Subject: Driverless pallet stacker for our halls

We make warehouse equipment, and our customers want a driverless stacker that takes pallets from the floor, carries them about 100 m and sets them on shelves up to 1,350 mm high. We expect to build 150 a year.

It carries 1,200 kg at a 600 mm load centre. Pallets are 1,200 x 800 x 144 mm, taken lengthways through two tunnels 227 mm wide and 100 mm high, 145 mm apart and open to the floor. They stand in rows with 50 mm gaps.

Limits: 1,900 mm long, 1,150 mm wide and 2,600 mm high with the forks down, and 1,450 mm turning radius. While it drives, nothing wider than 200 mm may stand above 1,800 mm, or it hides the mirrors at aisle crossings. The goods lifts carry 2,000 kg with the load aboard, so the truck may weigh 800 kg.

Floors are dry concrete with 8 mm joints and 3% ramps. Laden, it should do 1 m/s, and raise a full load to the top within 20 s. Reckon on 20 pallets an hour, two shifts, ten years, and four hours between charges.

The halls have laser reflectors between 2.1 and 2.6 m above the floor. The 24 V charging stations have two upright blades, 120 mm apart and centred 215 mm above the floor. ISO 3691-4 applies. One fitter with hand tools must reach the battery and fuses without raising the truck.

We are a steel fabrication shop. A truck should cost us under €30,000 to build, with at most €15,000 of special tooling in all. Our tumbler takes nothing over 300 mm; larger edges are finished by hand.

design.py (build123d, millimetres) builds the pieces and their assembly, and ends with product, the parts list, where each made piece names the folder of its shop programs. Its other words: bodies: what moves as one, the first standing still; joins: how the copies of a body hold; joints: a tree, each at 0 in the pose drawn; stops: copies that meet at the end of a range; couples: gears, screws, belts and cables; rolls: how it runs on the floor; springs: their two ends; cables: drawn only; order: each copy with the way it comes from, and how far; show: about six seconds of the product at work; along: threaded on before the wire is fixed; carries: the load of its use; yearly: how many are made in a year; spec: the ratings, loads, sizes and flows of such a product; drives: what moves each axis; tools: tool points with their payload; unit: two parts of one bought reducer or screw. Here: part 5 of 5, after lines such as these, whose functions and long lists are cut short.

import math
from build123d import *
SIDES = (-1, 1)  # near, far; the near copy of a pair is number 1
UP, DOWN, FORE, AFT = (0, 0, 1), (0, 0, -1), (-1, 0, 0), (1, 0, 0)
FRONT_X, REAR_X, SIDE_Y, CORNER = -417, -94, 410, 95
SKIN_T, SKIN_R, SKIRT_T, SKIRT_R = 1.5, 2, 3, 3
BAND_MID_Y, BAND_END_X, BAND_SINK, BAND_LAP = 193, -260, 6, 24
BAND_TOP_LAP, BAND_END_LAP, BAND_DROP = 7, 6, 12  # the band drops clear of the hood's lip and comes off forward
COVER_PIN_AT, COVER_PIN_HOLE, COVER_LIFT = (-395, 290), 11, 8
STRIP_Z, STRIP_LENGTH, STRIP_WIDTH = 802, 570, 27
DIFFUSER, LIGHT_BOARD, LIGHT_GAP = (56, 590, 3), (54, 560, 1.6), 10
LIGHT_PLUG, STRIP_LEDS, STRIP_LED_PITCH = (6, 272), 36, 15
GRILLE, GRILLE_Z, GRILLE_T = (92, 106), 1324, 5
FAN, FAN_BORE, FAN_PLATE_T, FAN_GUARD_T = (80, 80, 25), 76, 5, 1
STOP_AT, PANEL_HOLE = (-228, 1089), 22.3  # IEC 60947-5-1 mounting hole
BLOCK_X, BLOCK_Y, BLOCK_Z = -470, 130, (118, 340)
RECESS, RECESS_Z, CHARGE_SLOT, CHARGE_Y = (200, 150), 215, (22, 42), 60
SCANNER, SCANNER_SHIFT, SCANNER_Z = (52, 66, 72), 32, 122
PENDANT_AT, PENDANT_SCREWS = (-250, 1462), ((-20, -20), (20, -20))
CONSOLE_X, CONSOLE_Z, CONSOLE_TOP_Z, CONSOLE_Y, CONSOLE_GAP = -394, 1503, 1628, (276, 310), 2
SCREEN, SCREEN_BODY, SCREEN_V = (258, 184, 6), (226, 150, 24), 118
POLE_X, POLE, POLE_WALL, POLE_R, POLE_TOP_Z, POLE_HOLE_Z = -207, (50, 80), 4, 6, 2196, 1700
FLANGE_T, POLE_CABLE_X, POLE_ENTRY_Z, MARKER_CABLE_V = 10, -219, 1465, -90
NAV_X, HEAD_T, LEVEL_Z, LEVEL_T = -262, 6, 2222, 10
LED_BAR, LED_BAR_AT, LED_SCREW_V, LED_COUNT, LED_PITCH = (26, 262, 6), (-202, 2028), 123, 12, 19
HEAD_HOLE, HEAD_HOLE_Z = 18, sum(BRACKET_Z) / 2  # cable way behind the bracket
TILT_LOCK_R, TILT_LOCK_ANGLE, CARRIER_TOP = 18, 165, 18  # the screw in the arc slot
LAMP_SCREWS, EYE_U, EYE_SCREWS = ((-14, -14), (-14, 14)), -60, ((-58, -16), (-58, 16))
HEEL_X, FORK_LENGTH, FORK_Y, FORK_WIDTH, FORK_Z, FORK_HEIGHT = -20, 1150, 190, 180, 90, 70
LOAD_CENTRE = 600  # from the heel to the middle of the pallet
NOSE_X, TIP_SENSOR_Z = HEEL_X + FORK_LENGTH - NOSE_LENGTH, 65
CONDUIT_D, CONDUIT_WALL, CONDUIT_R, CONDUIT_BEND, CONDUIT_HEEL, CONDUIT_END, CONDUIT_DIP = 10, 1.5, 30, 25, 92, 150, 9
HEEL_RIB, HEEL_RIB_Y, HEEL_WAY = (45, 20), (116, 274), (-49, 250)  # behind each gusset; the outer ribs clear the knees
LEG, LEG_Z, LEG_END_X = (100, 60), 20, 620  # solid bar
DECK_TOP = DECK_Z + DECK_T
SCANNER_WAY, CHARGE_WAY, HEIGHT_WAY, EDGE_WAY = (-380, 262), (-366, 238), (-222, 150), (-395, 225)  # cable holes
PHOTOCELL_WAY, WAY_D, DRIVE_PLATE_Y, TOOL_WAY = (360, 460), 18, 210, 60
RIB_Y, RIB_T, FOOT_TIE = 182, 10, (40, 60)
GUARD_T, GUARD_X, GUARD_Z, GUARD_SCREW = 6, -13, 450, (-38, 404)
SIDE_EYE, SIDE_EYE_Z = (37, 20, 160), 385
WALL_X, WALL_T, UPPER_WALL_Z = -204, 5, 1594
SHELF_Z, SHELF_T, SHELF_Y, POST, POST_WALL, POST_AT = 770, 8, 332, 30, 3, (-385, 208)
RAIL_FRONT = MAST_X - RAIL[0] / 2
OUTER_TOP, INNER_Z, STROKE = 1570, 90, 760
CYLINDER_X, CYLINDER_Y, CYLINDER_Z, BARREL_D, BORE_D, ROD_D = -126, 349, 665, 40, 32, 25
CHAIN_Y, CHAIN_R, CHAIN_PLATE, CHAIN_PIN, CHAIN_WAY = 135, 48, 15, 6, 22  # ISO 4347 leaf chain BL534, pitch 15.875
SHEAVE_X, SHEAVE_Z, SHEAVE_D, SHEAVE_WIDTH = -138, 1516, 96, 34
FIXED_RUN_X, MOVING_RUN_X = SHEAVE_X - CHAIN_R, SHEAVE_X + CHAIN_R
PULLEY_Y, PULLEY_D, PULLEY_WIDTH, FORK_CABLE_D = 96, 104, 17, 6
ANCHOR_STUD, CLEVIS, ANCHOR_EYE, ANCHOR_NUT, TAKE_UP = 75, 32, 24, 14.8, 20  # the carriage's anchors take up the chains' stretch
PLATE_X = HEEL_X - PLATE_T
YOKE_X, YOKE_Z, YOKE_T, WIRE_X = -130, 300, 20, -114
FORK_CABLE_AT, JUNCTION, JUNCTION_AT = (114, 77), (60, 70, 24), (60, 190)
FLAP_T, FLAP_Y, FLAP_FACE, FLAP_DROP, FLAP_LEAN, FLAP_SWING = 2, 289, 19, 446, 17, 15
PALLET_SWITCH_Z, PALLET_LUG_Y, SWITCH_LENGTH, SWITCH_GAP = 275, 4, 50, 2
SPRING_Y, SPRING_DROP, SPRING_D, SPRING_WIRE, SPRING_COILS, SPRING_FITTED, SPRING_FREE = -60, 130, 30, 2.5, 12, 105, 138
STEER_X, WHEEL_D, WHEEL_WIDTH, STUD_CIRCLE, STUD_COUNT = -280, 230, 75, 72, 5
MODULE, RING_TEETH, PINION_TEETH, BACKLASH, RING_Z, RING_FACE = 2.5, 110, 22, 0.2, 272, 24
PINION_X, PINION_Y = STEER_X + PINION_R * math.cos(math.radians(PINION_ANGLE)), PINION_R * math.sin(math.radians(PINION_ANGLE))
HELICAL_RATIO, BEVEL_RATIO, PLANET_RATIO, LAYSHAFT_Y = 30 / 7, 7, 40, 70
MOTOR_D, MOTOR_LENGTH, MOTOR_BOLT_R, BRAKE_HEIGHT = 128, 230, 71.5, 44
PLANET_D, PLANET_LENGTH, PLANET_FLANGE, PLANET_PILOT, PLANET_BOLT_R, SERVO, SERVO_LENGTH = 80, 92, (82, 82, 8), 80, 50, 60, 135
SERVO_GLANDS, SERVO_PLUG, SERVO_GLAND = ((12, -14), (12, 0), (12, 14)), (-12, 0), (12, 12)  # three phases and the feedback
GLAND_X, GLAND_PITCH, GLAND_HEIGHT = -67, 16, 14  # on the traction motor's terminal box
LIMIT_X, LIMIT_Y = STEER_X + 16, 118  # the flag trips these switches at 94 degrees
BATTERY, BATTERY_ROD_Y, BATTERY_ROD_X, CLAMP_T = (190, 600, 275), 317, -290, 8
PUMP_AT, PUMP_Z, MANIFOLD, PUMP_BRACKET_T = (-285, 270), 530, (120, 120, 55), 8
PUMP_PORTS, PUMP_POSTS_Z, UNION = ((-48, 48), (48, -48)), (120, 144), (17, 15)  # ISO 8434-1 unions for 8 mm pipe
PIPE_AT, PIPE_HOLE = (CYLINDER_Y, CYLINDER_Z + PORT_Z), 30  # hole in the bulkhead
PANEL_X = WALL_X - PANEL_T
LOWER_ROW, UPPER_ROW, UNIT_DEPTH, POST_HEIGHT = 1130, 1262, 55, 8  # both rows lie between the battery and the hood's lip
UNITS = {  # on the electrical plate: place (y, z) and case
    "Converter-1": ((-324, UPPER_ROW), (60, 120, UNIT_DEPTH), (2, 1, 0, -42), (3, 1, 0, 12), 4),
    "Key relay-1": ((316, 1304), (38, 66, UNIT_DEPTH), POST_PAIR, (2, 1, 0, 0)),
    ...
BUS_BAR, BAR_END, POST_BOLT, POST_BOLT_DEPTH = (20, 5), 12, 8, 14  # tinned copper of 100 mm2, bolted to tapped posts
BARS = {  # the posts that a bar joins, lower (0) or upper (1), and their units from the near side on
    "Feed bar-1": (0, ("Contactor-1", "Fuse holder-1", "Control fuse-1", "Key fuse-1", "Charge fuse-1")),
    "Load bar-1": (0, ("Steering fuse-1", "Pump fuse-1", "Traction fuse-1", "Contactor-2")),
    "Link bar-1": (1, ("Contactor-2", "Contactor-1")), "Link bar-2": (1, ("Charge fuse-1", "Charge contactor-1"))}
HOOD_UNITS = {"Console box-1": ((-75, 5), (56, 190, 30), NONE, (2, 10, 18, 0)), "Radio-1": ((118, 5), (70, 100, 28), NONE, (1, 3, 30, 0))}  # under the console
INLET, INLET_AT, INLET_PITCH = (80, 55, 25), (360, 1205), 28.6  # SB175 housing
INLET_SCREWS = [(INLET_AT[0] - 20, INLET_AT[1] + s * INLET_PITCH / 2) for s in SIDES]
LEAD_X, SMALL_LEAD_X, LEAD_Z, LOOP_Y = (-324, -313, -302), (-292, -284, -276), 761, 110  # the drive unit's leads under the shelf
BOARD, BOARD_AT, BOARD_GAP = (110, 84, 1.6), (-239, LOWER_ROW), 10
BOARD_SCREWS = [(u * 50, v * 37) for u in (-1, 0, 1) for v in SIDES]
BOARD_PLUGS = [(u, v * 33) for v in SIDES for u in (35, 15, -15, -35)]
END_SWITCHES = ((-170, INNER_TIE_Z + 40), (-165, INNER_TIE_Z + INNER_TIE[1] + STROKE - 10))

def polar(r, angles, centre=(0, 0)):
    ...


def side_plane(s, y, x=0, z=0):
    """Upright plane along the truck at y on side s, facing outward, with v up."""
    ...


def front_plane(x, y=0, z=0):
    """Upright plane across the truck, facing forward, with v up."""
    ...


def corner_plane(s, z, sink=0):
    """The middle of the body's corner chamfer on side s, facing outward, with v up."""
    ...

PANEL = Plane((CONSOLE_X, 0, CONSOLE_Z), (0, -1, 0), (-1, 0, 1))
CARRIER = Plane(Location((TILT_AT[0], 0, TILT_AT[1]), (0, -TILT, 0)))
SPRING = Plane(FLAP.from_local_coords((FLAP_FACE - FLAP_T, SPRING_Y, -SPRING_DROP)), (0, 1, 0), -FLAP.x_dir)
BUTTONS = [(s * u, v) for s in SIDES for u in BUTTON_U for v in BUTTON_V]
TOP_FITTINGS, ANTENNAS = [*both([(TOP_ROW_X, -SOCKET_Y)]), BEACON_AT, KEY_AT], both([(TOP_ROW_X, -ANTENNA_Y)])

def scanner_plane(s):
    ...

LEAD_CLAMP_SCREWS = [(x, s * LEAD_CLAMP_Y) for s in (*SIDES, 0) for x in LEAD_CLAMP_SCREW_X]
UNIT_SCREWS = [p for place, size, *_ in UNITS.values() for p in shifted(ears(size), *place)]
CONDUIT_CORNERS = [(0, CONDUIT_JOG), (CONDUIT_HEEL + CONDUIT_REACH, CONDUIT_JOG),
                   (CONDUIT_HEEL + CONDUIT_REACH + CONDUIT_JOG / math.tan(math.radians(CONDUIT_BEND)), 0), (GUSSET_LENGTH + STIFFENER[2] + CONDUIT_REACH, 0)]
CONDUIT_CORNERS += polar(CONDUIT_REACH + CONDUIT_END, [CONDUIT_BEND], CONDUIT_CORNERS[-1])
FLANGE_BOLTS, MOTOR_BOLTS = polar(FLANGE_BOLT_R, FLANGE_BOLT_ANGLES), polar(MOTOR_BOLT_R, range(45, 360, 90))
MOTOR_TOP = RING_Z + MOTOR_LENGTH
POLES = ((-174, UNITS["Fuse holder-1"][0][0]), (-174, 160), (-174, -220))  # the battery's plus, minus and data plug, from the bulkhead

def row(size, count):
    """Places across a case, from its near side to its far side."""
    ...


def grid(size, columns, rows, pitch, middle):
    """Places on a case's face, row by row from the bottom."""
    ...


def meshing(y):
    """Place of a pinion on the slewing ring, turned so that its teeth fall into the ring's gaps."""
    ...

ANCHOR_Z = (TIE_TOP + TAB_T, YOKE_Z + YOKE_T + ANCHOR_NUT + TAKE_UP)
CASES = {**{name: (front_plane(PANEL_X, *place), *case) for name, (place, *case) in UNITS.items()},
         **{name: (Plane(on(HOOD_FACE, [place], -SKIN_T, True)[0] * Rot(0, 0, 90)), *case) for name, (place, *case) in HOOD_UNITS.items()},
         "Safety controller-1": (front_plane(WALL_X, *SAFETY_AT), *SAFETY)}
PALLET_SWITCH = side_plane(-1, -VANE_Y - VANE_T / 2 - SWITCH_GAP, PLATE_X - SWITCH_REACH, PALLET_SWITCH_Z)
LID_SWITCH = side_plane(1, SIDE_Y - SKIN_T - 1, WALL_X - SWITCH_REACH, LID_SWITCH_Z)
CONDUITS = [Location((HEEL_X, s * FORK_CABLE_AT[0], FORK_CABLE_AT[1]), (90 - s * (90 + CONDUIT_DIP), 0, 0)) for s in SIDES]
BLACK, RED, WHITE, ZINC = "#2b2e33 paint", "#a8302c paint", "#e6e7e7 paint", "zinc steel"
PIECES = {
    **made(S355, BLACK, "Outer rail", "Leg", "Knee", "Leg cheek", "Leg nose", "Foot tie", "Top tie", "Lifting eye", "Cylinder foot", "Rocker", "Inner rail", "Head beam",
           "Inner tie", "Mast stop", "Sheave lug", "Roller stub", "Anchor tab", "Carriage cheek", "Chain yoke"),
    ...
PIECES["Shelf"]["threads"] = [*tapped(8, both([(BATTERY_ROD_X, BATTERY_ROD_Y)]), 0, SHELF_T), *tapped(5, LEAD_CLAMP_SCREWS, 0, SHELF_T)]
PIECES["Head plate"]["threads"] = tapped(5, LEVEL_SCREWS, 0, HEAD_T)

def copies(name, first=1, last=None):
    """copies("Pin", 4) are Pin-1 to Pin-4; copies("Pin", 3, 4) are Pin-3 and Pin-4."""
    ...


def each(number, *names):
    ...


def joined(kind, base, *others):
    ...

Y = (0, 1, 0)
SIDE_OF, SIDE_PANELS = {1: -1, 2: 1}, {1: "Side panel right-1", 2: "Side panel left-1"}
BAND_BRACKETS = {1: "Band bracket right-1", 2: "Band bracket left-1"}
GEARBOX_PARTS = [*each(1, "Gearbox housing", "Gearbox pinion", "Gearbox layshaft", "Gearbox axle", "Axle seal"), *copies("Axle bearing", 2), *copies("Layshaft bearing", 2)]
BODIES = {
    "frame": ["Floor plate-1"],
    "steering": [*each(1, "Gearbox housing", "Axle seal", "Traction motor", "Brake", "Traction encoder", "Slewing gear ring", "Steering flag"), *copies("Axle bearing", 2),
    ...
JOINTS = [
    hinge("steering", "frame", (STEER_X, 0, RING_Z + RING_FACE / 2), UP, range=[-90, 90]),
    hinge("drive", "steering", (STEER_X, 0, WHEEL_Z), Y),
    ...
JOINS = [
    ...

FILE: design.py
    *joined("weld", "Carriage plate-1", "Chain yoke-1", "Switch lug-1", *copies("Heel rib", 4)), *joined("weld", "Chain yoke-1", *copies("Heel rib", 2, 3)),
    *joined("weld", "Flap-1", "Spring boss-1", "Flap vane-1"), *joined("weld", "Spring seat-1", "Spring boss-2"),
    *joined("weld", "Pole-1", "Pole flange-1", "Head plate-1"),
    *joined("weld", "Skirt-1", "Pod left-1", "Pod right-1", "Front block-1"),
    *joined("weld", "Pod right-1", "Pod roof-1"), *joined("weld", "Pod left-1", "Pod roof-2"),
    *joined("weld", "Charge plate-1", "Front block-1", *copies("Charge stud", 2)),
    *joined("weld", SIDE_PANELS[1], "Side blank-1"),
    *joined("press", "Hood-1", *copies("Hood nut", 4)), *joined("press", SIDE_PANELS[2], *copies("Lid nut", 2)),
    *[[f"Rocker bush-{n}", f"Rocker-{n}", "press"] for n in range(1, 5)],
    *[[f"Strip stud-{n}", f"Strip frame-{(n + 3) // 4}", "press"] for n in range(1, 9)],
    *joined("press", "Slewing inner ring-1", *copies("Ring dowel", 2)),
    *joined("weld", "Console-1", *copies("Console post", 4)),
    *joined("press", "Skirt-1", *copies("Clinch nut", 2)), *joined("press", "Head carrier-1", *copies("Tilt nut", 4)),
    *[[f"Bearing outer ring-{n}", f"Roller core-{(n + 1) // 2}", "press"] for n in range(1, 9)],
    *[[f"Spring pin-{n}", f"Rocker-{(n + 1) % 2 + 1 + 2 * (n > 4)}", "press"] for n in range(1, 9)], *[[f"Spring pin-{n + 8}", f"Leg cheek-{n}", "press"] for n in range(1, 5)],
    ["Bumper edge-1", "Bumper plate-1", "glue"], ["Blind grommet-1", "Pole-1", "press"],
    *[[f"Marker lens-{n}", f"Marker lamp-{n}", "glue"] for n in (1, 2)],
]


def step(names, way=UP, travel=60, **more):
    return {"put": [names] if isinstance(names, str) else names, "from": list(way), "travel": travel, **more}


def moves(names, *path):
    return {"put": [names] if isinstance(names, str) else names, "path": [list(move) for move in path]}


def group(name, *steps):
    return {"group": name, "steps": [{"put": steps[0]}, *steps[1:]]}


def from_sides(name, count=2, travel=60, first=1, way=(0, 1, 0)):
    """The near half of the copies from the near side, the rest from the far side."""
    half = count // 2
    return [step(copies(name, first + k * half, first + (k + 1) * half - 1), (way[0], s * way[1], way[2]), travel) for k, s in enumerate(SIDES)]


def guide_steps(first):
    return [s for k, side in enumerate(SIDES) for n in (first + 2 * k, first + 2 * k + 1)
            for s in (step(each(n, "Guide inner ring", "Guide roller"), (0, side, 0), 40), *[step(name, (0, side, 0), 20) for name in each(n, "Circlip", "Guide shim", "Thrust pad")])]


def bearing(n):
    return each(n, "Bearing inner ring", "Bearing outer ring")


def rocker_steps(n):
    near, rollers = (0, -1, 0), (2 * n - 1, 2 * n)
    return [group(f"rocker {n}", [f"Rocker-{2 * n - 1}"], step(copies("Roller pin", *rollers), Y, 120),
                  step([f"Bearing spacer-{2 * k - 1}" for k in rollers], Y, 120),
                  *[s for k in rollers for s in (
                      group(f"roller {k}", each(k, "Roller core", "Roller tyre"), step(bearing(2 * k - 1), near, 30), step(f"Roller sleeve-{k}", Y, 80), step(bearing(2 * k), Y, 30)),
                      step(f"@roller {k}", Y, 120))],
                  step([f"Bearing spacer-{2 * k}" for k in rollers], Y, 30), step(f"Rocker-{2 * n}", Y, 30), *from_sides("Rocker bush", 2, 20, 2 * n - 1),
                  step(copies("Spring pin", 4 * n - 3, 4 * n), UP, 45)),
            step(f"@rocker {n}", UP, 100), *from_sides("Rocker pin", 2, 45, 2 * n - 1)]


CORNER_IN, CORNER_OUT, PANEL_OUT = (1, -1, 0), (-1, 1, 0), tuple(PANEL.z_dir)
PANEL_IN, CAPS = tuple(-PANEL.z_dir), ["Yellow cap-1", "Selector knob-1", "Red cap-1", "Blue cap-1", "Green cap-1", "Selector knob-2", "Red cap-2", "Blue cap-2"]
ORDER = [  # screws without a lock nut get medium threadlocker
    # Chassis weldment
    {"put": ["Floor plate-1"]}, step(copies("Outer rail", 2)), step(copies("Leg", 2), AFT, 150), step("Foot tie-1", AFT), step(copies("Knee", 2), AFT),
    *[s for n in (1, 3) for s in from_sides("Leg cheek", 2, 30, n)], step(copies("Leg nose", 2), AFT, 40), step(copies("Rib", 2), FORE, 320),
    group("deck", ["Drive plate-1"], *from_sides("Side deck"), step(copies("Pedestal", 2), DOWN), step(copies("Stop post", 2))), step("@deck", FORE, 420), step("Gear guard-1", AFT, 150),
    step("Front guard-1", FORE, 80), step(copies("Wing", 2), AFT), *from_sides("Cylinder foot"), *from_sides("Saddle"), *from_sides("Edge strip"), step(copies("Foot guard", 2), AFT, 90),
    step("Bulkhead-1", UP, 40), step("Top tie-1", FORE, 150), step(copies("Lifting eye", 2)), step(copies("Upper bulkhead", 2), FORE),
    step(copies("Shelf post", 2)), step("Shelf-1", FORE, 220), step("Switch lug-2", FORE),
    # Running gear
    step(copies("Deck grommet", 5), UP, 25), step(copies("Cover pin", 2), UP, 20), step([*copies("Lead clamp", 2), "Lead guide-1"], DOWN, 30),
    step(copies("Lead clamp screw", len(LEAD_CLAMP_SCREWS)), DOWN, 30),
    *rocker_steps(1), *rocker_steps(2), step(copies("Spring pin", 9, 12), UP, 65),
    *[step(each(n, "Castor plate", "Castor fork", "Castor wheel"), DOWN, 160) for n in (1, 2)], step(copies("Castor bolt", 8), DOWN, 30),
    group("encoder", each(1, "Steering encoder", "Encoder shaft"), step("Encoder key-1", Plane(meshing(PINION_Y)).x_dir, 10)),
    step("@encoder", UP, 80), step(copies("Encoder screw", 3), DOWN, 30), step("Encoder pinion-1", DOWN, 45), step("Encoder washer-1", DOWN, 10), step("Encoder pinion screw-1", DOWN, 25),
    group("slewing ring", each(1, "Slewing inner ring", "Slewing gear ring"), step(copies("Ring dowel", 2), UP, 20)),  # pressed on the bench, with the inner ring on the anvil
    group("drive unit", GEARBOX_PARTS, step("@slewing ring"), step(copies("Flange bolt", len(FLANGE_BOLTS)), DOWN, 30),
          step(each(1, "Traction motor", "Traction rotor", "Brake", "Brake disc", "Traction encoder")), step(copies("Motor screw", 4), UP, 25),
          step(each(1, "Wheel core", "Wheel tyre"), (0, -1, 0), 90), step(copies("Wheel nut", STUD_COUNT), (0, -1, 0), 20)),
    step("@drive unit", DOWN, 600), moves("Ring bolt-1", (0, 0, 40), (120, 0, 0)),
    *[moves(names, (0, 0, 300), (-260, 0, 0)) for names in (copies("Ring bolt", 2, 6), copies("Limit switch", 2), copies("Limit switch screw", 4))],
    group("gearmotor", each(1, "Steering gearbox", "Steering motor", "Steering rotor", "Steering shaft"), step("Key-1", Plane(meshing(-PINION_Y)).x_dir, 15),
          step("Steering pinion-1", DOWN, 35), step("Pinion washer-1", DOWN, 10), step("Pinion screw-1", DOWN, 25)),
    moves("@gearmotor", (0, 0, 70), (-150, 0, 0)), moves(copies("Gearbox screw", 4), (0, 0, 300), (-260, 0, 0)),
    step("Steering flag-1", FORE), step(copies("Flag screw", 2), FORE, 30),
    step("Height encoder-1"), step(copies("Height encoder screw", 2), UP, 20), step(copies("Inductive switch", 2), FORE), step(copies("Sensor nut", 2), FORE),
    # Mast and carriage
    *[moves(each(n, "Cylinder barrel", "Cylinder gland", "Cylinder rod"), (-8, 0, 0), (0, s * 90, 0)) for n, s in SIDE_OF.items()],
    *[moves(f"Foot bolt-{n}", (0, 0, -40), (0, s * 100, 0)) for n, s in SIDE_OF.items()],
    *from_sides("Strap", 2, 90), step(["Strap screw-1", "Strap screw-3"], FORE, 20), step(["Strap screw-2", "Strap screw-4"], AFT, 20),
    group("carriage", ["Carriage plate-1"],
          *[s for n, side in SIDE_OF.items() for s in (
              group(f"cheek {n}", [f"Carriage cheek-{n}"], step(copies("Roller stub", 2 * n + 3, 2 * n + 4), (0, side, 0), 20)), step(f"@cheek {n}", FORE))],
          step("Chain yoke-1", FORE, 160), step(copies("Heel rib", 4), FORE, 120), step("Switch lug-1", FORE, 120),
          *[s for n in (1, 2) for s in (
              group(f"fork {n}", [f"Fork-{n}"], group(f"conduit {n}", [f"Fork stiffener-{n + 1}"], step(f"Conduit-{n}", UP, 20)), step(f"@conduit {n}", DOWN, 80),
                    step(f"Fork stiffener-{3 * n - 2}", DOWN), step(copies("Heel gusset", 2 * n - 1, 2 * n), FORE, 200), step(f"Fork nose-{n}", AFT, 120)), step(f"@fork {n}", AFT))],
          *guide_steps(5), *from_sides("Rib grommet", 2, 20),
          *[s for n in (3, 4) for s in (group(f"anchor {n}", each(n, "Chain anchor", "Anchor pin"), step(f"Anchor nut-{n + 4}", DOWN, 65)), step(f"@anchor {n}"))], step(copies("Anchor nut", 3, 4), DOWN, 30),
          step("Wire eye-1", DOWN, 20), step("Cable tensioner-1"), step("Junction box-1", FORE), step(copies("Junction screw", 2), FORE, 20), step("Inductive switch-3", Y, 30), step("Sensor nut-3", Y, 35),
          step(copies("Tip photocell", 2), AFT), step(copies("Sensor nut", 4, 5), FORE, 45),
          group("flap", ["Flap-1"], step(["Spring boss-1", "Flap vane-1"], SPRING.z_dir, 20), step("Flap bar-1", FORE), *from_sides("Flap bar screw", 2, 20)),
          step("@flap", AFT, 150), *from_sides("Flap pivot", 2, 20), step("Flap spring-1", SPRING.z_dir, 110),
          group("spring seat", ["Spring seat-1"], step("Spring boss-2", -SPRING.z_dir, 15)), step("@spring seat", SPRING.z_dir), step(copies("Seat screw", 2), FORE, 20)),
    group("inner mast", ["Head beam-1"], step(copies("Sheave lug", 4), DOWN),
          *[s for n, side in SIDE_OF.items() for s in (
              group(f"rail {n}", [f"Inner rail-{n}"], step(copies("Roller stub", 2 * n - 1, 2 * n), (0, side, 0), 20), step(f"Mast stop-{n}", (0, -side, 0), 30)), step(f"@rail {n}", DOWN))],
          step("Inner tie-1", FORE), *guide_steps(1),
          *[s for n in (1, 2) for s in (
              group(f"sheave {n}", [f"Sheave-{n}"], step(each(n, "Sheave inner ring", "Sheave outer ring"), Y, 45),
                    step(f"Bearing spacer-{7 + 2 * n}", (0, -1, 0), 10), step(f"Bearing spacer-{8 + 2 * n}", Y, 10)), step(f"@sheave {n}", DOWN, 90))],
          step("Cable pulley-1", DOWN, 90), step("Axle sleeve-1", DOWN), step("Sheave axle-1", Y, 420), step(copies("Axle screw", 4), AFT, 25), step("@carriage", DOWN, 560)),
    step("@inner mast", UP, 1700), step(copies("Rod bolt", 2), UP, 80),
    *[s for n in (1, 2) for s in (
        group(f"anchor {n}", [f"Anchor tab-{n}"], step(each(n, "Chain anchor", "Anchor pin"), UP, 85), step(f"Anchor nut-{n}", DOWN, 65), step(f"Anchor nut-{n + 4}", DOWN, 50)), step(f"@anchor {n}", AFT, 200))],
    step(copies("Tab bolt", 4), UP, 45), *from_sides("Side photocell", 2, 30, way=(0, -1, 0)), *from_sides("Photocell screw", 2, 25),
    step([*copies("Bulkhead grommet", 2), *copies("Pipe grommet", 2), *copies("Wing grommet", 2)], FORE, 20),
    step("Cable grip-1", AFT, 150), step("Cable grip screw-1", AFT, 30),
    group("power pack", each(1, "Pump manifold", "Pump motor", "Pump tank"), step("Pump bracket-1", (0, -1, 0)), step(copies("Pump bolt", 2), (0, -1, 0), 25)),
    step("@power pack", Y, 260), moves(copies("Pump foot screw", 2), (0, 0, 100), (-200, 0, 0)),
    # Electrics and pole
    step(copies("Battery rod", 2), UP, 20), step("Battery-1", FORE, 220), step("Battery clamp-1", UP, 30), step(copies("Battery nut", 2), UP, 25),
    group("electrical plate", ["Electrical plate-1"], step([*UNITS, "Charge inlet-1"], FORE), step([*copies("Unit screw", len(UNIT_SCREWS)), *copies("Inlet screw", 2)], FORE, 35),
          step(list(BARS), FORE, 20), step(copies("Bar bolt", sum(len(units) for _, units in BARS.values())), FORE, 20),
          step(copies("Board spacer", len(BOARD_SCREWS)), FORE), step("Interface board-1", FORE), step(copies("Board screw", len(BOARD_SCREWS)), FORE, 25)),
    step("@electrical plate", FORE, 220), step(copies("Plate screw", 4), FORE, 25), step("Inductive switch-4", Y), step("Sensor nut-6", Y, 45),
    step("Safety controller-1", (0, -1, 0), 200), step(copies("Safety screw", 2), FORE, 20),
    group("pole", ["Pole-1"], step("Pole flange-1", DOWN), step("Head plate-1"), step(["Blind grommet-1", "Pole grommet-1"], FORE, 10), step("Head grommet-1"), step("Bonding screw-1", (0, -1, 0), 15),
          *[step(each(n, "Marker lamp", "Marker lens"), (0, s, 0)) for n, s in SIDE_OF.items()], *from_sides("Marker screw", 4, 15),
          step("Head bracket-1", FORE), step(copies("Bracket screw", 2), FORE, 15), step("Bracket grommet-1", FORE, 12),
          group("heads", ["Head carrier-1"], step(["Tilt nut-1", "Tilt nut-3"], Y, 10), step(["Tilt nut-2", "Tilt nut-4"], (0, -1, 0), 10),
                step("Obstacle scanner-1", -CARRIER.z_dir), step(copies("Head screw", 2), CARRIER.z_dir, 15),
                step("Spot lamp-1", CARRIER.z_dir), step(copies("Head screw", 3, 4), -CARRIER.z_dir, 15)),
          step("@heads", FORE, 120), step(["Tilt screw-1", "Tilt screw-3"], (0, -1, 0), 15), step(["Tilt screw-2", "Tilt screw-4"], Y, 15),
          group("scanner", ["Levelling plate-1"], step("Navigation scanner-1"), step(copies("Navigation screw", 4), DOWN, 20), step(copies("Levelling screw", 3), UP, 50),
                step(copies("Levelling nut", 3), DOWN, 45), step(copies("Levelling nut", 4, 6), DOWN, 25)), step("@scanner", UP, 30)),
    step("@pole", FORE, 300), step(copies("Pole screw", 4), UP, 30),
    # Bumper and covers
    group("bumper", ["Bumper plate-1"], step("Bumper edge-1", FORE, 480)), step("@bumper", FORE, 480), step(copies("Bumper screw", 4), UP, 20), step(copies("Bumper end screw", 2), DOWN, 20),
    group("skirt", ["Skirt-1"], *from_sides("Clinch nut", 2, 10, way=(0, -1, 0)), step("Pod right-1", (-1, -1, 0)), step("Pod left-1", CORNER_OUT), step(copies("Pod roof", 2)),
          group("front block", ["Front block-1"], step("Charge plate-1", AFT), step(copies("Charge stud", 2), AFT, 25)), step("@front block", FORE),
          step([*each(1, "Charge socket"), *copies("Charge contact", 2)], AFT), step(copies("Charge nut", 2), AFT, 15),
          step(copies("Low scanner", 2), DOWN, 90), *from_sides("Scanner screw", 4, 15, way=CORNER_IN)),
    moves("@skirt", (0, 0, 22), (-480, 0, 0)), *from_sides("Skin screw", 2, 20),
    group("shell", ["Hood-1"], *[step(SIDE_PANELS[n], (0, s, 0)) for n, s in SIDE_OF.items()], step("Side blank-1", Y, 15), *from_sides("Grip pocket", 2, 30, way=(0, -1, 0)),
          *from_sides("Side tab", 2, 30, way=(0, -1, 0)), step(copies("Hood tab", 2), DOWN, 30),
          *[s for n, side in SIDE_OF.items() for s in (
              group(f"band bracket {n}", [BAND_BRACKETS[n]], step(copies("Band nut", 2 * n - 1, 2 * n), (1, -side, 0), 10)), step(f"@band bracket {n}", (0, -side, 0), 30))],
          *[s for n in (3, 5, 7) for s in from_sides("Clinch nut", 2, 10, n, (0, -1, 0))], step(copies("Clinch nut", 9, 10), FORE, 10),
          step(copies("Hood nut", 4), PANEL_OUT, 10), step(copies("Lid nut", 2), (0, -1, 0), 10),
          step([*copies("Hood grommet", 2), *copies("Plug grommet", 4)]),
          step(list(HOOD_UNITS), PANEL_IN, 40), step(copies("Hood screw", 4), PANEL_IN, 15),
          *from_sides("Stop collar", 2, 10), *from_sides("Stop button", 2, 45), *from_sides("Ring nut", 2, 40, 13, (0, -1, 0)),
          step(each(1, "Hand control", "Joystick", "Joystick knob"), Y), step(copies("Hand control screw", 2), (0, -1, 0), 15),
          group("console", ["Console-1"], step(copies("Console post", 4), PANEL_IN), step("Screen-1", PANEL_OUT), step(copies("Screen screw", 4), PANEL_IN, 15),
                *[step([f"Button-{n}", cap], PANEL_OUT) for n, cap in enumerate(CAPS, 1)],
                step([*each(1, "Service socket", "Network socket", "Beacon", "Key switch"), *copies("Antenna", 2)]),
                step(copies("Ring nut", 8), PANEL_IN, 40), step([*copies("Ring nut", 9, 12), *copies("Antenna nut", 2)], DOWN, 25)),
          step("@console", PANEL_OUT), step(copies("Console screw", 4), PANEL_IN, 15)),
    step("@shell", FORE, 480), *[s for n in (3, 5, 7) for s in from_sides("Skin screw", 2, 20, n)], step(copies("Cover screw", 3, 4), AFT, 25), step(copies("Cover screw", 2), FORE, 20),
    step("Charge lid-1", Y, 20), step(copies("Lid screw", 2), Y, 15),
    # The loom is plugged in through the open front; the band goes on next, and the cover last.
    group("band", ["Band-1"], step("Speaker-1", (1, 1, 0), 30),
          group("fan", ["Fan plate-1"], step("Fan-1", CORNER_IN, 30), step("Fan guard-1", CORNER_IN, 10), step(copies("Fan screw", 4), CORNER_IN, 35)), step("@fan", CORNER_IN, 30),
          *from_sides("Grille", 2, 20, way=CORNER_OUT), *from_sides("Grille screw", 8, 20, way=CORNER_OUT)),
    moves("@band", (0, 0, -BAND_DROP), (-300, 0, 0)), *from_sides("Band screw", 4, 15, way=CORNER_OUT),
    group("cover", ["Cover-1"], step([*copies("Cover foot", 2), *copies("Cover stay", 2)], AFT, 30), *from_sides("Clinch nut", 2, 10, 11, (0, -1, 0)),
          *[s for n, side in SIDE_OF.items() for s in (
              group(f"strip {n}", [f"Strip frame-{n}"], step(copies("Strip stud", 4 * n - 3, 4 * n), (-1, side, 0), 25)), step(f"@strip {n}", (1, -side, 0), 20))],
          *[s for name, count in (("Diffuser", 2), ("Strip spacer", 8), ("Light board", 2), ("Strip nut", 8)) for s in from_sides(name, count, 20, way=CORNER_IN)]),
    moves("@cover", (0, 0, COVER_LIFT), (-300, 0, 0)), *from_sides("Cover screw", 2, 40, 5),
]


# Cables, pipes and chains

def cable(d, colour, *way):
    """Runs from corner to corner and bends at a little over three diameters. A corner may give only the
    coordinates that change, as to(z=700); a body's name holds for the corners after it."""
    body, corners = "frame", []
    for item in way:
        if isinstance(item, str):
            body = item
        else:
            corners.append((body, Vector([item.get(axis, old) for axis, old in zip("xyz", corners[-1][1])] if isinstance(item, dict) else item)))
    legs = [b[1] - a[1] for a, b in zip(corners, corners[1:])]
    through = [(*corners[0], legs[0])]
    for (body, corner), before, after in zip(corners[1:], legs, legs[1:]):
        reach = max(3.3 * d * math.tan(math.radians(before.get_angle(after) / 2)), d)
        through += [(body, corner - before.normalized() * reach, before), (body, corner + after.normalized() * reach, after)]
    through.append((*corners[-1], legs[-1]))
    return {"d": d, "finish": colour, "through": [[body, list(p), list(heading.normalized())] for body, p, heading in through]}


def to(**coordinates):
    return coordinates


def terminal(name, k, lift=0):
    """Post k of a case; a cable's lug lies lift above it."""
    plane, size, posts = CASES[name][:3]
    return plane.from_local_coords((*grid(size, *posts)[k], size[2] + POST_HEIGHT + lift))


def socket(name, k, lift=0):
    plane, size, _, sockets = CASES[name][:4]
    return plane.from_local_coords((*grid(size, *sockets)[k], size[2] + POST_HEIGHT + lift))


def plug(k):
    """Plug k of the interface board: 0 to 3 are the lower row."""
    return front_plane(PANEL_X - BOARD_GAP - BOARD[2], *BOARD_AT).from_local_coords(BOARD_PLUGS[k])


def tail(plane, u, v, depth, run=24):
    """The back of a fitting in a wall, and a corner further in."""
    return plane.from_local_coords((u, v, -depth)), plane.from_local_coords((u, v, -depth - run))


def into(end, x):
    """Last corners of a cable that comes up or down at x and turns into a plug that faces forward."""
    return (x, end.Y, end.Z), end


def link(d, colour, a, b, lane, z=None):
    """From one plug forward to its lane, across, at height z if it is given, and back into another."""
    return cable(d, colour, a, to(x=lane), *([to(z=z), to(y=b.Y)] if z else []), *into(b, lane))


def lugs(d, colour, a, b, *corners):
    """Lies flat between two posts; its corners are (y, z)."""
    return cable(d, colour, terminal(*a, d / 2), *[to(y=y, z=z) for y, z in corners], terminal(*b, d / 2))


def aside(start, lane, y, z=None):
    """Corners from a plug forward to its lane and, at height z if it is given, out to y, where there is room beside the battery."""
    return start, to(x=lane), *([to(z=z)] if z else []), to(y=y)


def over_mast(d, colour, y, fixed, moving):
    """A chain or cable that runs from the frame over the inner mast's axle and down to the carriage."""
    first, last = cable(d, colour, *fixed, (FIXED_RUN_X, y, SHEAVE_Z)), cable(d, colour, "carriage", (MOVING_RUN_X, y, SHEAVE_Z), *moving)
    wrap = [["inner mast", [SHEAVE_X + CHAIN_R * u, y, SHEAVE_Z + CHAIN_R * v], [v, 0, -u]] for u, v in polar(1, range(180, -1, -45))]
    return {**first, "through": [*first["through"][:-1], *wrap, *last["through"][1:]]}


def to_steering(d, colour, way, side, r, end):
    """From one side through its clamp and the guide under the shelf, and back to the drive unit in a loop of radius r.
    Each lead is free for 600 mm or more, so full lock twists it by 150 degrees a metre at most, and the loop rolls as the gland swings."""
    fixed = cable(d, colour, *way, to(z=LEAD_Z), to(y=-side * LOOP_Y))
    x, y, _ = fixed["through"][-1][1]
    back = cable(d, colour, (x, y, LEAD_Z - 2 * r), "steering", (*end[:2], LEAD_Z - 2 * r), end)
    return {**fixed, "through": [*fixed["through"], ["frame", [x, y - side * r, LEAD_Z - r], list(DOWN)], *back["through"]]}


def to_safety(d, k, *way):
    """Ends in socket k of the safety controller."""
    end = socket(SAFETY_UNIT, k)
    return cable(d, SIGNAL, *way, to(y=end.Y, z=end.Z), end)


def across_deck(d, k, z, *way):
    """From the far side, at height z in front of the drive unit, to the safety controller."""
    return to_safety(d, k, *way, to(z=z), to(y=socket(SAFETY_UNIT, k).Y))


def to_box(d, k, *way):
    """Ends in socket k of the console box."""
    return cable(d, SIGNAL, *way, socket(BOX, k, 20 + 5 * (k % 4)), socket(BOX, k))


def from_pole(d, end, lane, *way):
    return cable(d, SIGNAL, *way, (lane, end.Y, 1425), *into(end, lane))


def up_pole(y, z, *rest):
    """Corners from a fitting on the pole down to the hole at its foot."""
    return [*reversed(rest), (-208 - z, y, POLE_ENTRY_Z + z + 60), to(z=POLE_ENTRY_Z + z), to(x=-262)]


PLUS, MINUS, PHASE, SIGNAL, PIPE, CHAIN = "red rubber", "black rubber", "orange rubber", "grey rubber", ZINC, "blackened steel"
(CONVERTER, KEY_RELAY, CONTROL, STEERING_DRIVER, PUMP_DRIVER, MINUS_BAR, TRACTION_DRIVER, LOOM, STEERING_FUSE, PUMP_FUSE, TRACTION_FUSE, FUSE, CONTROL_FUSE, KEY_FUSE, CHARGE_FUSE,
 MAIN_A, MAIN_B, CHARGING, BOX, RADIO, SAFETY_UNIT) = CASES
BATTERY_POLES = [Vector(WALL_X + x, y, SHELF_Z + SHELF_T + BATTERY[2] + 12) for x, y in POLES]
PUMP_OUTLETS = [Vector(PUMP_AT[0] + u, PUMP_AT[1] + v, PUMP_Z + MANIFOLD[2] + 22) for u, v in PUMP_PORTS]
PUMP_POSTS = [Vector(PUMP_AT[0] - 73, PUMP_AT[1], PUMP_Z + MANIFOLD[2] + z) for z in PUMP_POSTS_Z]
CYLINDER_PORTS = [Vector(CYLINDER_X - 34 - UNION[1], s * PIPE_AT[0], PIPE_AT[1]) for s in SIDES]
INLET_LEADS = [[(PANEL_X - INLET[2] / 2, INLET_AT[0] - INLET[0] / 2, z), to(y=286)] for _, z in INLET_SCREWS]
FORK_PLUGS = [Vector(PLATE_X - JUNCTION[2] + 10, JUNCTION_AT[0] - u, JUNCTION_AT[1] + JUNCTION[1] / 2 + 6) for u in row(JUNCTION, 3)]
FORK_SOCKET = Vector(PLATE_X - JUNCTION[2] - POST_HEIGHT, *JUNCTION_AT)
CONDUIT_RUNS = [[(place * Pos(p)).position for p in (*CONDUIT_CORNERS[:-1], *polar(CONDUIT_END + 32, [CONDUIT_BEND], CONDUIT_CORNERS[-2]))] for place in CONDUITS]
SERVO_ENDS, SERVO_LEAD_Z = [Vector(PINION_X + u, v - PINION_Y, DECK_TOP + PLANET_LENGTH + SERVO_LENGTH + SERVO_GLAND[1]) for u, v in (*SERVO_GLANDS, SERVO_PLUG)], 645
MARKER_Z, CHARGE_BACK = LED_BAR_AT[1] + MARKER_CABLE_V, BLOCK_X + 2 * SKIRT_T + 20
CHARGE_RUNS = [[to(z=RECESS_Z), to(x=-404, y=s * (RIB_Y + 18)), to(y=s * 116), (CHARGE_BACK, s * CHARGE_Y, RECESS_Z)] for s in SIDES]
PHOTOCELL_RUNS = [[to(z=PHOTOCELL_WAY[1]), to(x=GUARD_SCREW[0] - 8), to(y=s * (SIDE_Y - GUARD_T - SIDE_EYE[1]))] for s in SIDES]
LIMIT_RUNS = [[(LIMIT_X, s * (LIMIT_Y + 20), DECK_TOP + 8), to(y=s * (LIMIT_Y + 36)), to(z=430)] for s in SIDES]
SCANNER_RUNS = [[*tail(scanner_plane(s), 0, 0, 0, 18), (-368, s * 338, SCANNER_Z), to(z=200), (SCANNER_WAY[0] - 3, s * SCANNER_WAY[1], 270), to(z=360)] for s in SIDES]
STOP_RUNS = [[(STOP_AT[0] - 11, s * 386, STOP_AT[1]), to(x=-290), to(z=1436), to(x=-300, y=s * 330)] for s in SIDES]
TOP = Plane.XY.offset(CONSOLE_TOP_Z)

POWER = [
    cable(15, PLUS, BATTERY_POLES[0], *into(terminal(FUSE, 1), BATTERY_POLES[0].X)),
    cable(15, MINUS, BATTERY_POLES[1], to(z=terminal(MINUS_BAR, 1).Z), terminal(MINUS_BAR, 1)),
    lugs(10, PLUS, (TRACTION_FUSE, 1), (TRACTION_DRIVER, 1), (-42, 1184), (164, 1184)), link(10, MINUS, terminal(TRACTION_DRIVER, 0), terminal(MINUS_BAR, 7), -309),
    lugs(10, PLUS, (PUMP_FUSE, 1), (PUMP_DRIVER, 0), (-78, 1196), (-22, 1196)), link(10, MINUS, terminal(PUMP_DRIVER, 3), terminal(MINUS_BAR, 6), -309),
    lugs(6, PLUS, (STEERING_FUSE, 1), (STEERING_DRIVER, 3), (-124, 1206), (-70, 1206)), link(6, MINUS, terminal(STEERING_DRIVER, 4), terminal(MINUS_BAR, 4), -296),
    # The key has a fused feed of its own, and switches the relay's coil; the relay switches the key rail.
    link(3, PLUS, terminal(KEY_FUSE, 1), socket(LOOM, 1), -300, 1090),
    link(3, PLUS, socket(LOOM, 5), socket(KEY_RELAY, 0), -338, 1266),
    link(3, MINUS, socket(KEY_RELAY, 1), terminal(MINUS_BAR, 5), -296, 1256),
    link(4, PLUS, terminal(CONTROL_FUSE, 1), terminal(KEY_RELAY, 0), -308),
    link(4, PLUS, terminal(KEY_RELAY, 1), terminal(CONVERTER, 0), -298, 1354),
    link(4, MINUS, terminal(CONVERTER, 1), terminal(MINUS_BAR, 2), -324),
    *[link(3, PLUS, terminal(KEY_RELAY, 1), socket(name, k), lane) for name, k, lane in ((STEERING_DRIVER, 4, -306), (PUMP_DRIVER, 1, -286), (TRACTION_DRIVER, 1, -286))],
    # Charging; the front socket's leads drop through the side decks, and pass notches in the ribs outside the front guard.
    cable(10, PLUS, *INLET_LEADS[0], to(x=-336), to(y=terminal(CHARGE_FUSE, 1).Y, z=terminal(CHARGE_FUSE, 1).Z), terminal(CHARGE_FUSE, 1, BUS_BAR[1] + 6)),
    cable(10, MINUS, *INLET_LEADS[1], to(x=-322), to(y=terminal(MINUS_BAR, 3).Y, z=terminal(MINUS_BAR, 3).Z), terminal(MINUS_BAR, 3)),
    cable(10, PLUS, *aside(terminal(CHARGING, 0), -309, 356), to(x=-220, z=1040), to(z=714), to(y=-232),
          to(x=-376), to(z=540), (CHARGE_WAY[0], -CHARGE_WAY[1], 360), *CHARGE_RUNS[0]),
    cable(10, MINUS, *aside(terminal(MINUS_BAR, 0), -340, 352, 1154), to(x=-345, z=900), to(z=520), (*CHARGE_WAY, 370), *CHARGE_RUNS[1]),
    # Motors
    *[to_steering(8, PHASE, aside(terminal(TRACTION_DRIVER, 2 + k), x, y, z), 1, 70 - 6 * k, (STEER_X + GLAND_X, (k - 1) * GLAND_PITCH, MOTOR_TOP + GLAND_HEIGHT))
      for k, (x, y, z) in enumerate(zip(LEAD_X, (350, 346, 360), (1166, 1140, 1152)))],
    cable(10, PLUS, *aside(terminal(PUMP_DRIVER, 1), -318, 340, 1122), to(x=-344, z=900), to(z=PUMP_POSTS[0].Z), PUMP_POSTS[0]),
    cable(10, MINUS, *aside(terminal(PUMP_DRIVER, 2), -340, 340, 1084), to(x=-356, z=900), to(z=PUMP_POSTS[1].Z), PUMP_POSTS[1]),
    *[cable(6, PHASE, *aside(terminal(STEERING_DRIVER, k), lane, y, z), to(z=SERVO_LEAD_Z + 9 * k), to(x=end.X, y=-280), to(y=end.Y), end)
      for k, (end, lane, y, z) in enumerate(zip(SERVO_ENDS, (-332, -310, -302), (-360, -338, -338), (1178, 1180, 1144)))],
    cable(4, SIGNAL, *aside(socket(STEERING_DRIVER, 0), -312, -344, 1194), to(z=592), to(x=SERVO_ENDS[3].X, y=SERVO_ENDS[3].Y), SERVO_ENDS[3]),
]
SAFETY_WIRING = [
    *[to_safety(d, k, *aside(start, lane, y, z), to(z=socket(SAFETY_UNIT, k).Z)) for d, k, start, lane, y, z in (
        (5, 16, socket(LOOM, 2), -292, -364, None), (4, 17, socket(CONVERTER, 2), -298, -342, 1194),
        (4, 6, socket(CONTROL, 4), -306, -342, 1184), (4, 7, socket(STEERING_DRIVER, 1), -312, -350, None),
        (4, 12, socket(PUMP_DRIVER, 2), -318, -338, 1228), (4, 13, socket(TRACTION_DRIVER, 2), -324, -336, None),
        (4, 14, socket(MAIN_A, 0), -329, -336, 1102), (4, 15, socket(MAIN_B, 0), -340, -336, 1092))],
    to_safety(4, 4, LID_SWITCH.offset(-SWITCH_LENGTH).origin, to(y=342), to(x=-282), to(z=1345), to(y=-346), to(z=socket(SAFETY_UNIT, 4).Z)),
    to_safety(5, 1, *SCANNER_RUNS[0], (-300, socket(SAFETY_UNIT, 1).Y, 450)),
    across_deck(5, 8, 598, *SCANNER_RUNS[1], (-364, 228, 480)),
    across_deck(4, 9, 572, (-501, EDGE_WAY[1], 27), to(x=EDGE_WAY[0]), to(z=150), (SCANNER_WAY[0] + 3, SCANNER_WAY[1], 270), to(z=350), (-368, 224, 472)),
    to_safety(4, 3, *LIMIT_RUNS[0], to(x=-282, y=socket(SAFETY_UNIT, 3).Y)), across_deck(4, 10, 566, *LIMIT_RUNS[1], to(x=-368)),
    across_deck(4, 11, 592, (PINION_X, PINION_Y, DECK_TOP + 64), to(z=402), (-364, 100, 470)),
    to_safety(4, 2, (RAIL_FRONT - 53, *END_SWITCHES[0]), to(x=-282), to(y=socket(SAFETY_UNIT, 2).Y)),
    *[to_steering(4, SIGNAL, (socket(SAFETY_UNIT, k), to(x=SMALL_LEAD_X[1]), to(z=660), to(x=x, z=720)), -1, r, end) for k, x, r, end in (
        (18, SMALL_LEAD_X[1], 48, (STEER_X, 38, MOTOR_TOP + BRAKE_HEIGHT)), (19, SMALL_LEAD_X[2], 40, (STEER_X, 10, MOTOR_TOP + BRAKE_HEIGHT + 27)))],
]
CONTROL_WIRING = [
    link(4, SIGNAL, socket(CONTROL, 13), socket(STEERING_DRIVER, 3), -289),
    link(4, SIGNAL, socket(STEERING_DRIVER, 5), socket(PUMP_DRIVER, 0), -289),
    link(4, SIGNAL, socket(PUMP_DRIVER, 4), socket(TRACTION_DRIVER, 0), -289, 1240),
    link(4, SIGNAL, socket(CONVERTER, 0), socket(CONTROL, 7), -294),
    link(4, SIGNAL, socket(CONVERTER, 1), plug(0), -290, 1142),
    link(4, SIGNAL, socket(CONTROL, 2), plug(4), -289),
    link(4, SIGNAL, socket(CHARGING, 0), plug(3), -304),
    link(5, SIGNAL, socket(LOOM, 3), socket(CONTROL, 8), -296),
    cable(4, SIGNAL, BATTERY_POLES[2], *into(socket(CONTROL, 1), BATTERY_POLES[2].X)),
    # Sensors and the lowering valve
    cable(4, SIGNAL, *aside(socket(CONTROL, 0), -294, -PHOTOCELL_WAY[0]), to(x=-230, z=900), *PHOTOCELL_RUNS[0]),
    cable(4, SIGNAL, *aside(socket(CONTROL, 5), -296, PHOTOCELL_WAY[0], 1090), to(x=-230, z=900), *PHOTOCELL_RUNS[1]),

    cable(4, SIGNAL, *aside(socket(CONTROL, 6), -289, 336, 1182), to(x=-242, z=916), to(z=655), to(x=-214), to(y=HEIGHT_WAY[1] + 30),
          (*HEIGHT_WAY, 560), to(z=114), (WIRE_X, 100, 114), to(y=31)),
    cable(4, SIGNAL, *aside(socket(PUMP_DRIVER, 3), -314, 336, 1238), to(x=-252, z=948), to(z=612), to(x=-322),
          to(x=-370, y=295), to(y=PUMP_AT[1]), to(z=PUMP_Z + MANIFOLD[2] / 2 + 18)),
    to_steering(4, SIGNAL, aside(socket(TRACTION_DRIVER, 3), SMALL_LEAD_X[0], 342, 1228), 1, 40, (STEER_X, -10, MOTOR_TOP + BRAKE_HEIGHT + 27)),
    link(4, SIGNAL, Vector(RAIL_FRONT - 53, *END_SWITCHES[1]), socket(CONTROL, 3), -289),
    over_mast(FORK_CABLE_D, SIGNAL, PULLEY_Y, [socket(CONTROL, 11), to(x=-306), to(z=1340), (-290, PULLEY_Y, 1422), to(x=FIXED_RUN_X)],
              [to(z=140), to(x=-116, y=FORK_SOCKET.Y), *into(FORK_SOCKET, -116)]),
    cable(4, SIGNAL, "carriage", FORK_PLUGS[1], to(z=PALLET_SWITCH_Z), PALLET_SWITCH.offset(-SWITCH_LENGTH).origin),
    *[cable(4, SIGNAL, "carriage", FORK_PLUGS[1 + s], to(z=HEEL_WAY[1]), to(y=s * 142), to(z=160), (HEEL_WAY[0], run[0].Y, 120), to(z=run[0].Z), *run[1:],
            (HEEL_X + FORK_LENGTH - 46, s * FORK_Y, TIP_SENSOR_Z)) for s, run in zip(SIDES, CONDUIT_RUNS)],
    # Pole
    from_pole(4, socket(CONTROL, 9), -294, *up_pole(-5, 3, (POLE_CABLE_X, 0, 2150), (POLE_CABLE_X, 0, LEVEL_Z + LEVEL_T))),
    from_pole(4, socket(CONTROL, 10), -336, *up_pole(0, 5, (-208, -3, HEAD_HOLE_Z), (-256, -3, HEAD_HOLE_Z), CARRIER.from_local_coords((EYE_U + 22, -3, 6)))),
    from_pole(4, plug(5), -390, *up_pole(5, 3, (-208, 3, HEAD_HOLE_Z), (-244, 3, HEAD_HOLE_Z), *[CARRIER.from_local_coords((u, 3, CARRIER_TOP + 10)) for u in (12, -3)])),
    *[from_pole(3, plug(k), lane, *up_pole(s * 3, -4, (LED_BAR_AT[0], s * 16, MARKER_Z), (LED_BAR_AT[0], s * POLE[1] / 2, MARKER_Z))) for s, k, lane in zip(SIDES, (6, 7), (-289, -342))],
    # The light strips' leads hang in loops, so that the cover can be stood aside and unplugged.
    *[cable(4, SIGNAL, *tail(corner_plane(s, STRIP_Z, 2 * SKIN_T), *LIGHT_PLUG, DIFFUSER[2] + LIGHT_GAP + LIGHT_BOARD[2], 16), to(z=low), (x, s * 280, high), to(y=-40), to(y=-110, z=plug(k).Z - drop),
            *into(plug(k), x)) for s, k, x, low, high, drop in ((-1, 1, -385, 1100, 1215, 24), (1, 2, -390, 1100, 1170, 0))],
]
SHELL_WIRING = [  # all of it is wired on the bench, and leaves the shell by one loom
    *[to_box(4, k, *tail(PANEL, *p, 36, 54 + 5 * (k % 4))) for k, p in zip((4, 6, 0, 2, 14, 12, 16, 10), BUTTONS)],
    *[to_box(4, k, *tail(TOP, *p, depth, 70)) for k, p, depth in zip((13, 9, 15, 7), TOP_FITTINGS, (20, 20, 20, 22))],
    to_box(5, 8, *tail(PANEL, -60, 95, SCREEN_BODY[2], 70)), to_box(4, 18, socket(RADIO, 0), socket(RADIO, 0, 32)),
    *[to_box(5, k, *run) for k, run in zip((19, 1), STOP_RUNS)],
    to_box(5, 5, *tail(side_plane(1, SIDE_Y, *PENDANT_AT), 0, -20, 0, 60)),
    # The speaker's and the fan's leads hang in loops, so that the band can be drawn forward and unplugged.
    to_box(4, 17, *tail(corner_plane(-1, GRILLE_Z, BAND_SINK), 0, 0, SKIN_T + 28, 16), (-374, -250, 1275), to(y=-226), to(z=1390)),
    to_box(3, 3, corner_plane(1, GRILLE_Z + FAN[1] / 2, BAND_SINK + 24).origin, to(z=1378), (-350, 264, 1378), to(z=1300), to(y=244), to(z=1390)),
    *[cable(3, SIGNAL, *tail(TOP, *p, 14, 60), to(x=-262, z=1520), socket(RADIO, k, 24), socket(RADIO, k)) for p, k in zip(ANTENNAS, (2, 1))],
    cable(10, SIGNAL, socket(BOX, 11), socket(BOX, 11, 44), (-364, -84, 1314), to(y=-232, z=1194), *into(socket(LOOM, 4), -312)),
]
LIFT_LINES = [
    *[over_mast(CHAIN_PLATE, CHAIN, s * CHAIN_Y, [(FIXED_RUN_X, s * CHAIN_Y, ANCHOR_Z[0] + CLEVIS)], [to(z=ANCHOR_Z[1] + CLEVIS)]) for s in SIDES],
    cable(8, PIPE, PUMP_OUTLETS[0], to(z=PIPE_AT[1]), to(x=-288, y=PIPE_AT[0]), CYLINDER_PORTS[1]),  # steel pipe 8 x 1.5, EN 10305-4
    cable(8, PIPE, PUMP_OUTLETS[1], to(z=PIPE_AT[1]), to(y=-PIPE_AT[0]), CYLINDER_PORTS[0]),
    cable(1, "steel", (WIRE_X, 0, LEG_Z + FOOT_TIE[1] + 76), "carriage", to(z=YOKE_Z - 14)),
]

GEAR_RATIO = RING_TEETH / PINION_TEETH
product = {
    "name": "Driverless pallet stacker",
    "yearly": 150,
    "pieces": PIECES,
    "bodies": BODIES,
    "joins": JOINS,
    "joints": JOINTS,
    "stops": [{"joint": "lift", "at": 0, "between": ["Cylinder rod-1", "Cylinder barrel-1"]},
              {"joint": "lift", "at": STROKE, "between": ["Cylinder rod-1", "Cylinder gland-1"]},
              {"joint": "carriage", "at": 0, "between": ["Carriage cheek-1", "Leg-1"]},
              {"joint": "carriage", "at": STROKE, "between": ["Carriage cheek-1", "Mast stop-1"]},
              {"joint": "flap", "at": 0, "between": ["Flap-1", "Carriage plate-1"]},
              {"joint": "flap", "at": FLAP_SWING, "between": ["Flap bar-1", "Heel gusset-1"]}],
    "couples": [{"follows": "layshaft", "drive": "drive", "ratio": BEVEL_RATIO, "between": ["Gearbox layshaft-1", "Gearbox axle-1"], "unit": True},
                {"follows": "traction rotor", "drive": "layshaft", "ratio": -HELICAL_RATIO, "between": ["Gearbox pinion-1", "Gearbox layshaft-1"], "unit": True},
                {"follows": "steering pinion", "drive": "steering", "ratio": -GEAR_RATIO, "between": ["Steering pinion-1", "Slewing gear ring-1"]},
                {"follows": "steering rotor", "drive": "steering pinion", "ratio": PLANET_RATIO, "between": ["Steering rotor-1", "Steering shaft-1"], "unit": True},
                {"follows": "encoder", "drive": "steering", "ratio": -GEAR_RATIO, "between": ["Encoder pinion-1", "Slewing gear ring-1"]},
                {"follows": "carriage", "drive": "lift", "ratio": 1, "cable": True}],  # the two leaf chains
    # Traction: 4.6 N m, and 7.2 at peak, x 30 x 0.92; starting laden on 5% takes 185 N m. The motor turns 2990 rpm at 1.2 m/s laden, and 3730 in field
    #   weakening at 1.5 m/s empty. The brake's 8 N m slow the empty truck at 0.25 g (0.30 but for the rotor's inertia), and it would tip at 0.33.
    # Steering: 1.27 N m x 200 x 0.8.
    # Lift: two 32 mm pistons, less 5% in the seals, at the 19.5 MPa that 2.2 kW give at 5.4 l/min; relief at 21.
    "drives": [{"joint": "drive", "by": ["Traction motor-1", "Traction rotor-1"], "rated": 126, "peak": 198, "speed": 745, "brake": True},
               {"joint": "steering", "by": ["Steering motor-1", "Steering rotor-1"], "rated": 200, "peak": 400, "speed": 90},
               {"joint": "lift", "by": ["Cylinder barrel-1", "Cylinder rod-1"], "rated": 29500, "peak": 32000, "speed": 55, "brake": True}],
    "tools": [{"on": "Fork-1", "at": [HEEL_X + LOAD_CENTRE, 0, FORK_Z], "payload_kg": 1200}],  # midway between the forks, which share the load
    "rolls": {"along": list(AFT), "driven_by": "drive",
              "wheels": [["drive", "Wheel tyre-1"], *[[f"roller {n}", f"Roller tyre-{n}"] for n in range(1, 5)], *[[f"castor wheel {n}", f"Castor wheel-{n}"] for n in (1, 2)]]},
    "springs": [{"copy": "Flap spring-1", "from": ["carriage", SPRING.offset(SPRING_FITTED).origin], "to": ["flap", SPRING.origin]}],
    # Battery rail, 25.6 V, 216 A with all motors at their ratings and 400 A peak: 70 mm2, 250 A fuse, two 400 A contactors in series.
    #   Copper bars of 100 mm2 join the posts: main fuse, feed bar, first contactor, link bar, second contactor, load bar, the drivers' fuses.
    #   Each driver has its own fuse, and its own return to the minus bar.
    #   Traction motor, 150 A peak: 100 A fuse, 25 mm2, traction driver, three 16 mm2 leads; its encoder: the same driver.
    #   Pump motor, 200 A peak: 150 A fuse, 25 mm2, pump driver, two 25 mm2 leads; the lowering valve (1 A): the same driver, so that a stop shuts it.
    #   Steering motor, 50 A peak: 50 A fuse, 10 mm2, servo driver, three 10 mm2 leads from screw posts; its feedback: a cable of its own.
    # Key circuit, 25.6 V, 0.1 A, live whenever the isolator is on: feed bar, 2 A key fuse, loom socket, loom, the console box's feed-through,
    #   the key switch, back by the same way, the key relay's coil, minus bar.
    # Key rail, 25.6 V, 12 A, from the feed bar through the 15 A fuse and the key relay's contact: the converter, and the drivers' key inputs,
    #   which keep their logic alive and precharge them; the contactors close once the drivers report it.
    # Control rail, 24 V, 8 A, from the isolated converter: both controllers, the interface board (2 A fuse) and all that hangs on them.
    # Charging, 100 A, through the 125 A fuse to the feed bar: the front socket by its contactor and a link bar; the inlet behind the lid directly.
    # Safety controller, two pulse-tested channels and a cable each: both low scanners (OSSD pairs, field select, warning), the contact edge, the traction
    #   and steering encoders, the limit switches, the mast's lower end switch and the charge lid's switch; by the loom both stop buttons, the reset buttons,
    #   the mode selector and the hand control. It feeds the brake (1 A) through two force-guided contacts, holds the drivers' safe torque off inputs,
    #   and switches each main contactor and reads its mirror contact. It compares the steering encoder with the servo's own count.
    #   A scanner trip takes the torque off and drops the brake. A stop button, the edge, overspeed, a steering limit or the vehicle controller
    #   also opens the contactors, and latches until a reset. So does the charge lid while it is off, in every mode; it can't go on over a plug.
    #   The fields follow speed and steering, down to a docking field at 0.1 m/s.
    #   Forks first, or with the mast raised, the limit is 0.3 m/s. In hand mode the enabling switch bridges scanners and edge, at 0.3 m/s.
    #   The pallet switch signals 53 mm before the flap's stop; the truck stops from 0.3 m/s in 33.
    # Console box, a cable each: screen, buttons, key, beacon, sockets, radio, speaker, fan, stop buttons and hand control.
    # Interface board, which makes 5 V for itself, an output each: charging contactor, spot lamp, left and right light strip, left and right marker lamp.
    "cables": [*LIFT_LINES, *POWER, *SAFETY_WIRING, *CONTROL_WIRING, *SHELL_WIRING],
    "order": ORDER,
    "show": [{"move": {"drive": 300}, "seconds": 1.5}, {"move": {"flap": FLAP_SWING}, "seconds": 0.4}, {"move": {"lift": STROKE}, "seconds": 2},
             {"move": {"drive": 0}, "seconds": 1.2}, {"move": {"steering": 80}, "seconds": 0.6}, {"move": {"steering": 0}, "seconds": 0.6},
             {"move": {"lift": 0, "flap": 0}, "seconds": 1.5}],
    "carries": [{"on": ["Fork-1", "Fork-2"], "newtons": 11800}],
    "spec": {"grams": 680000, "size": [1690, None, None], "volts": 24},
}
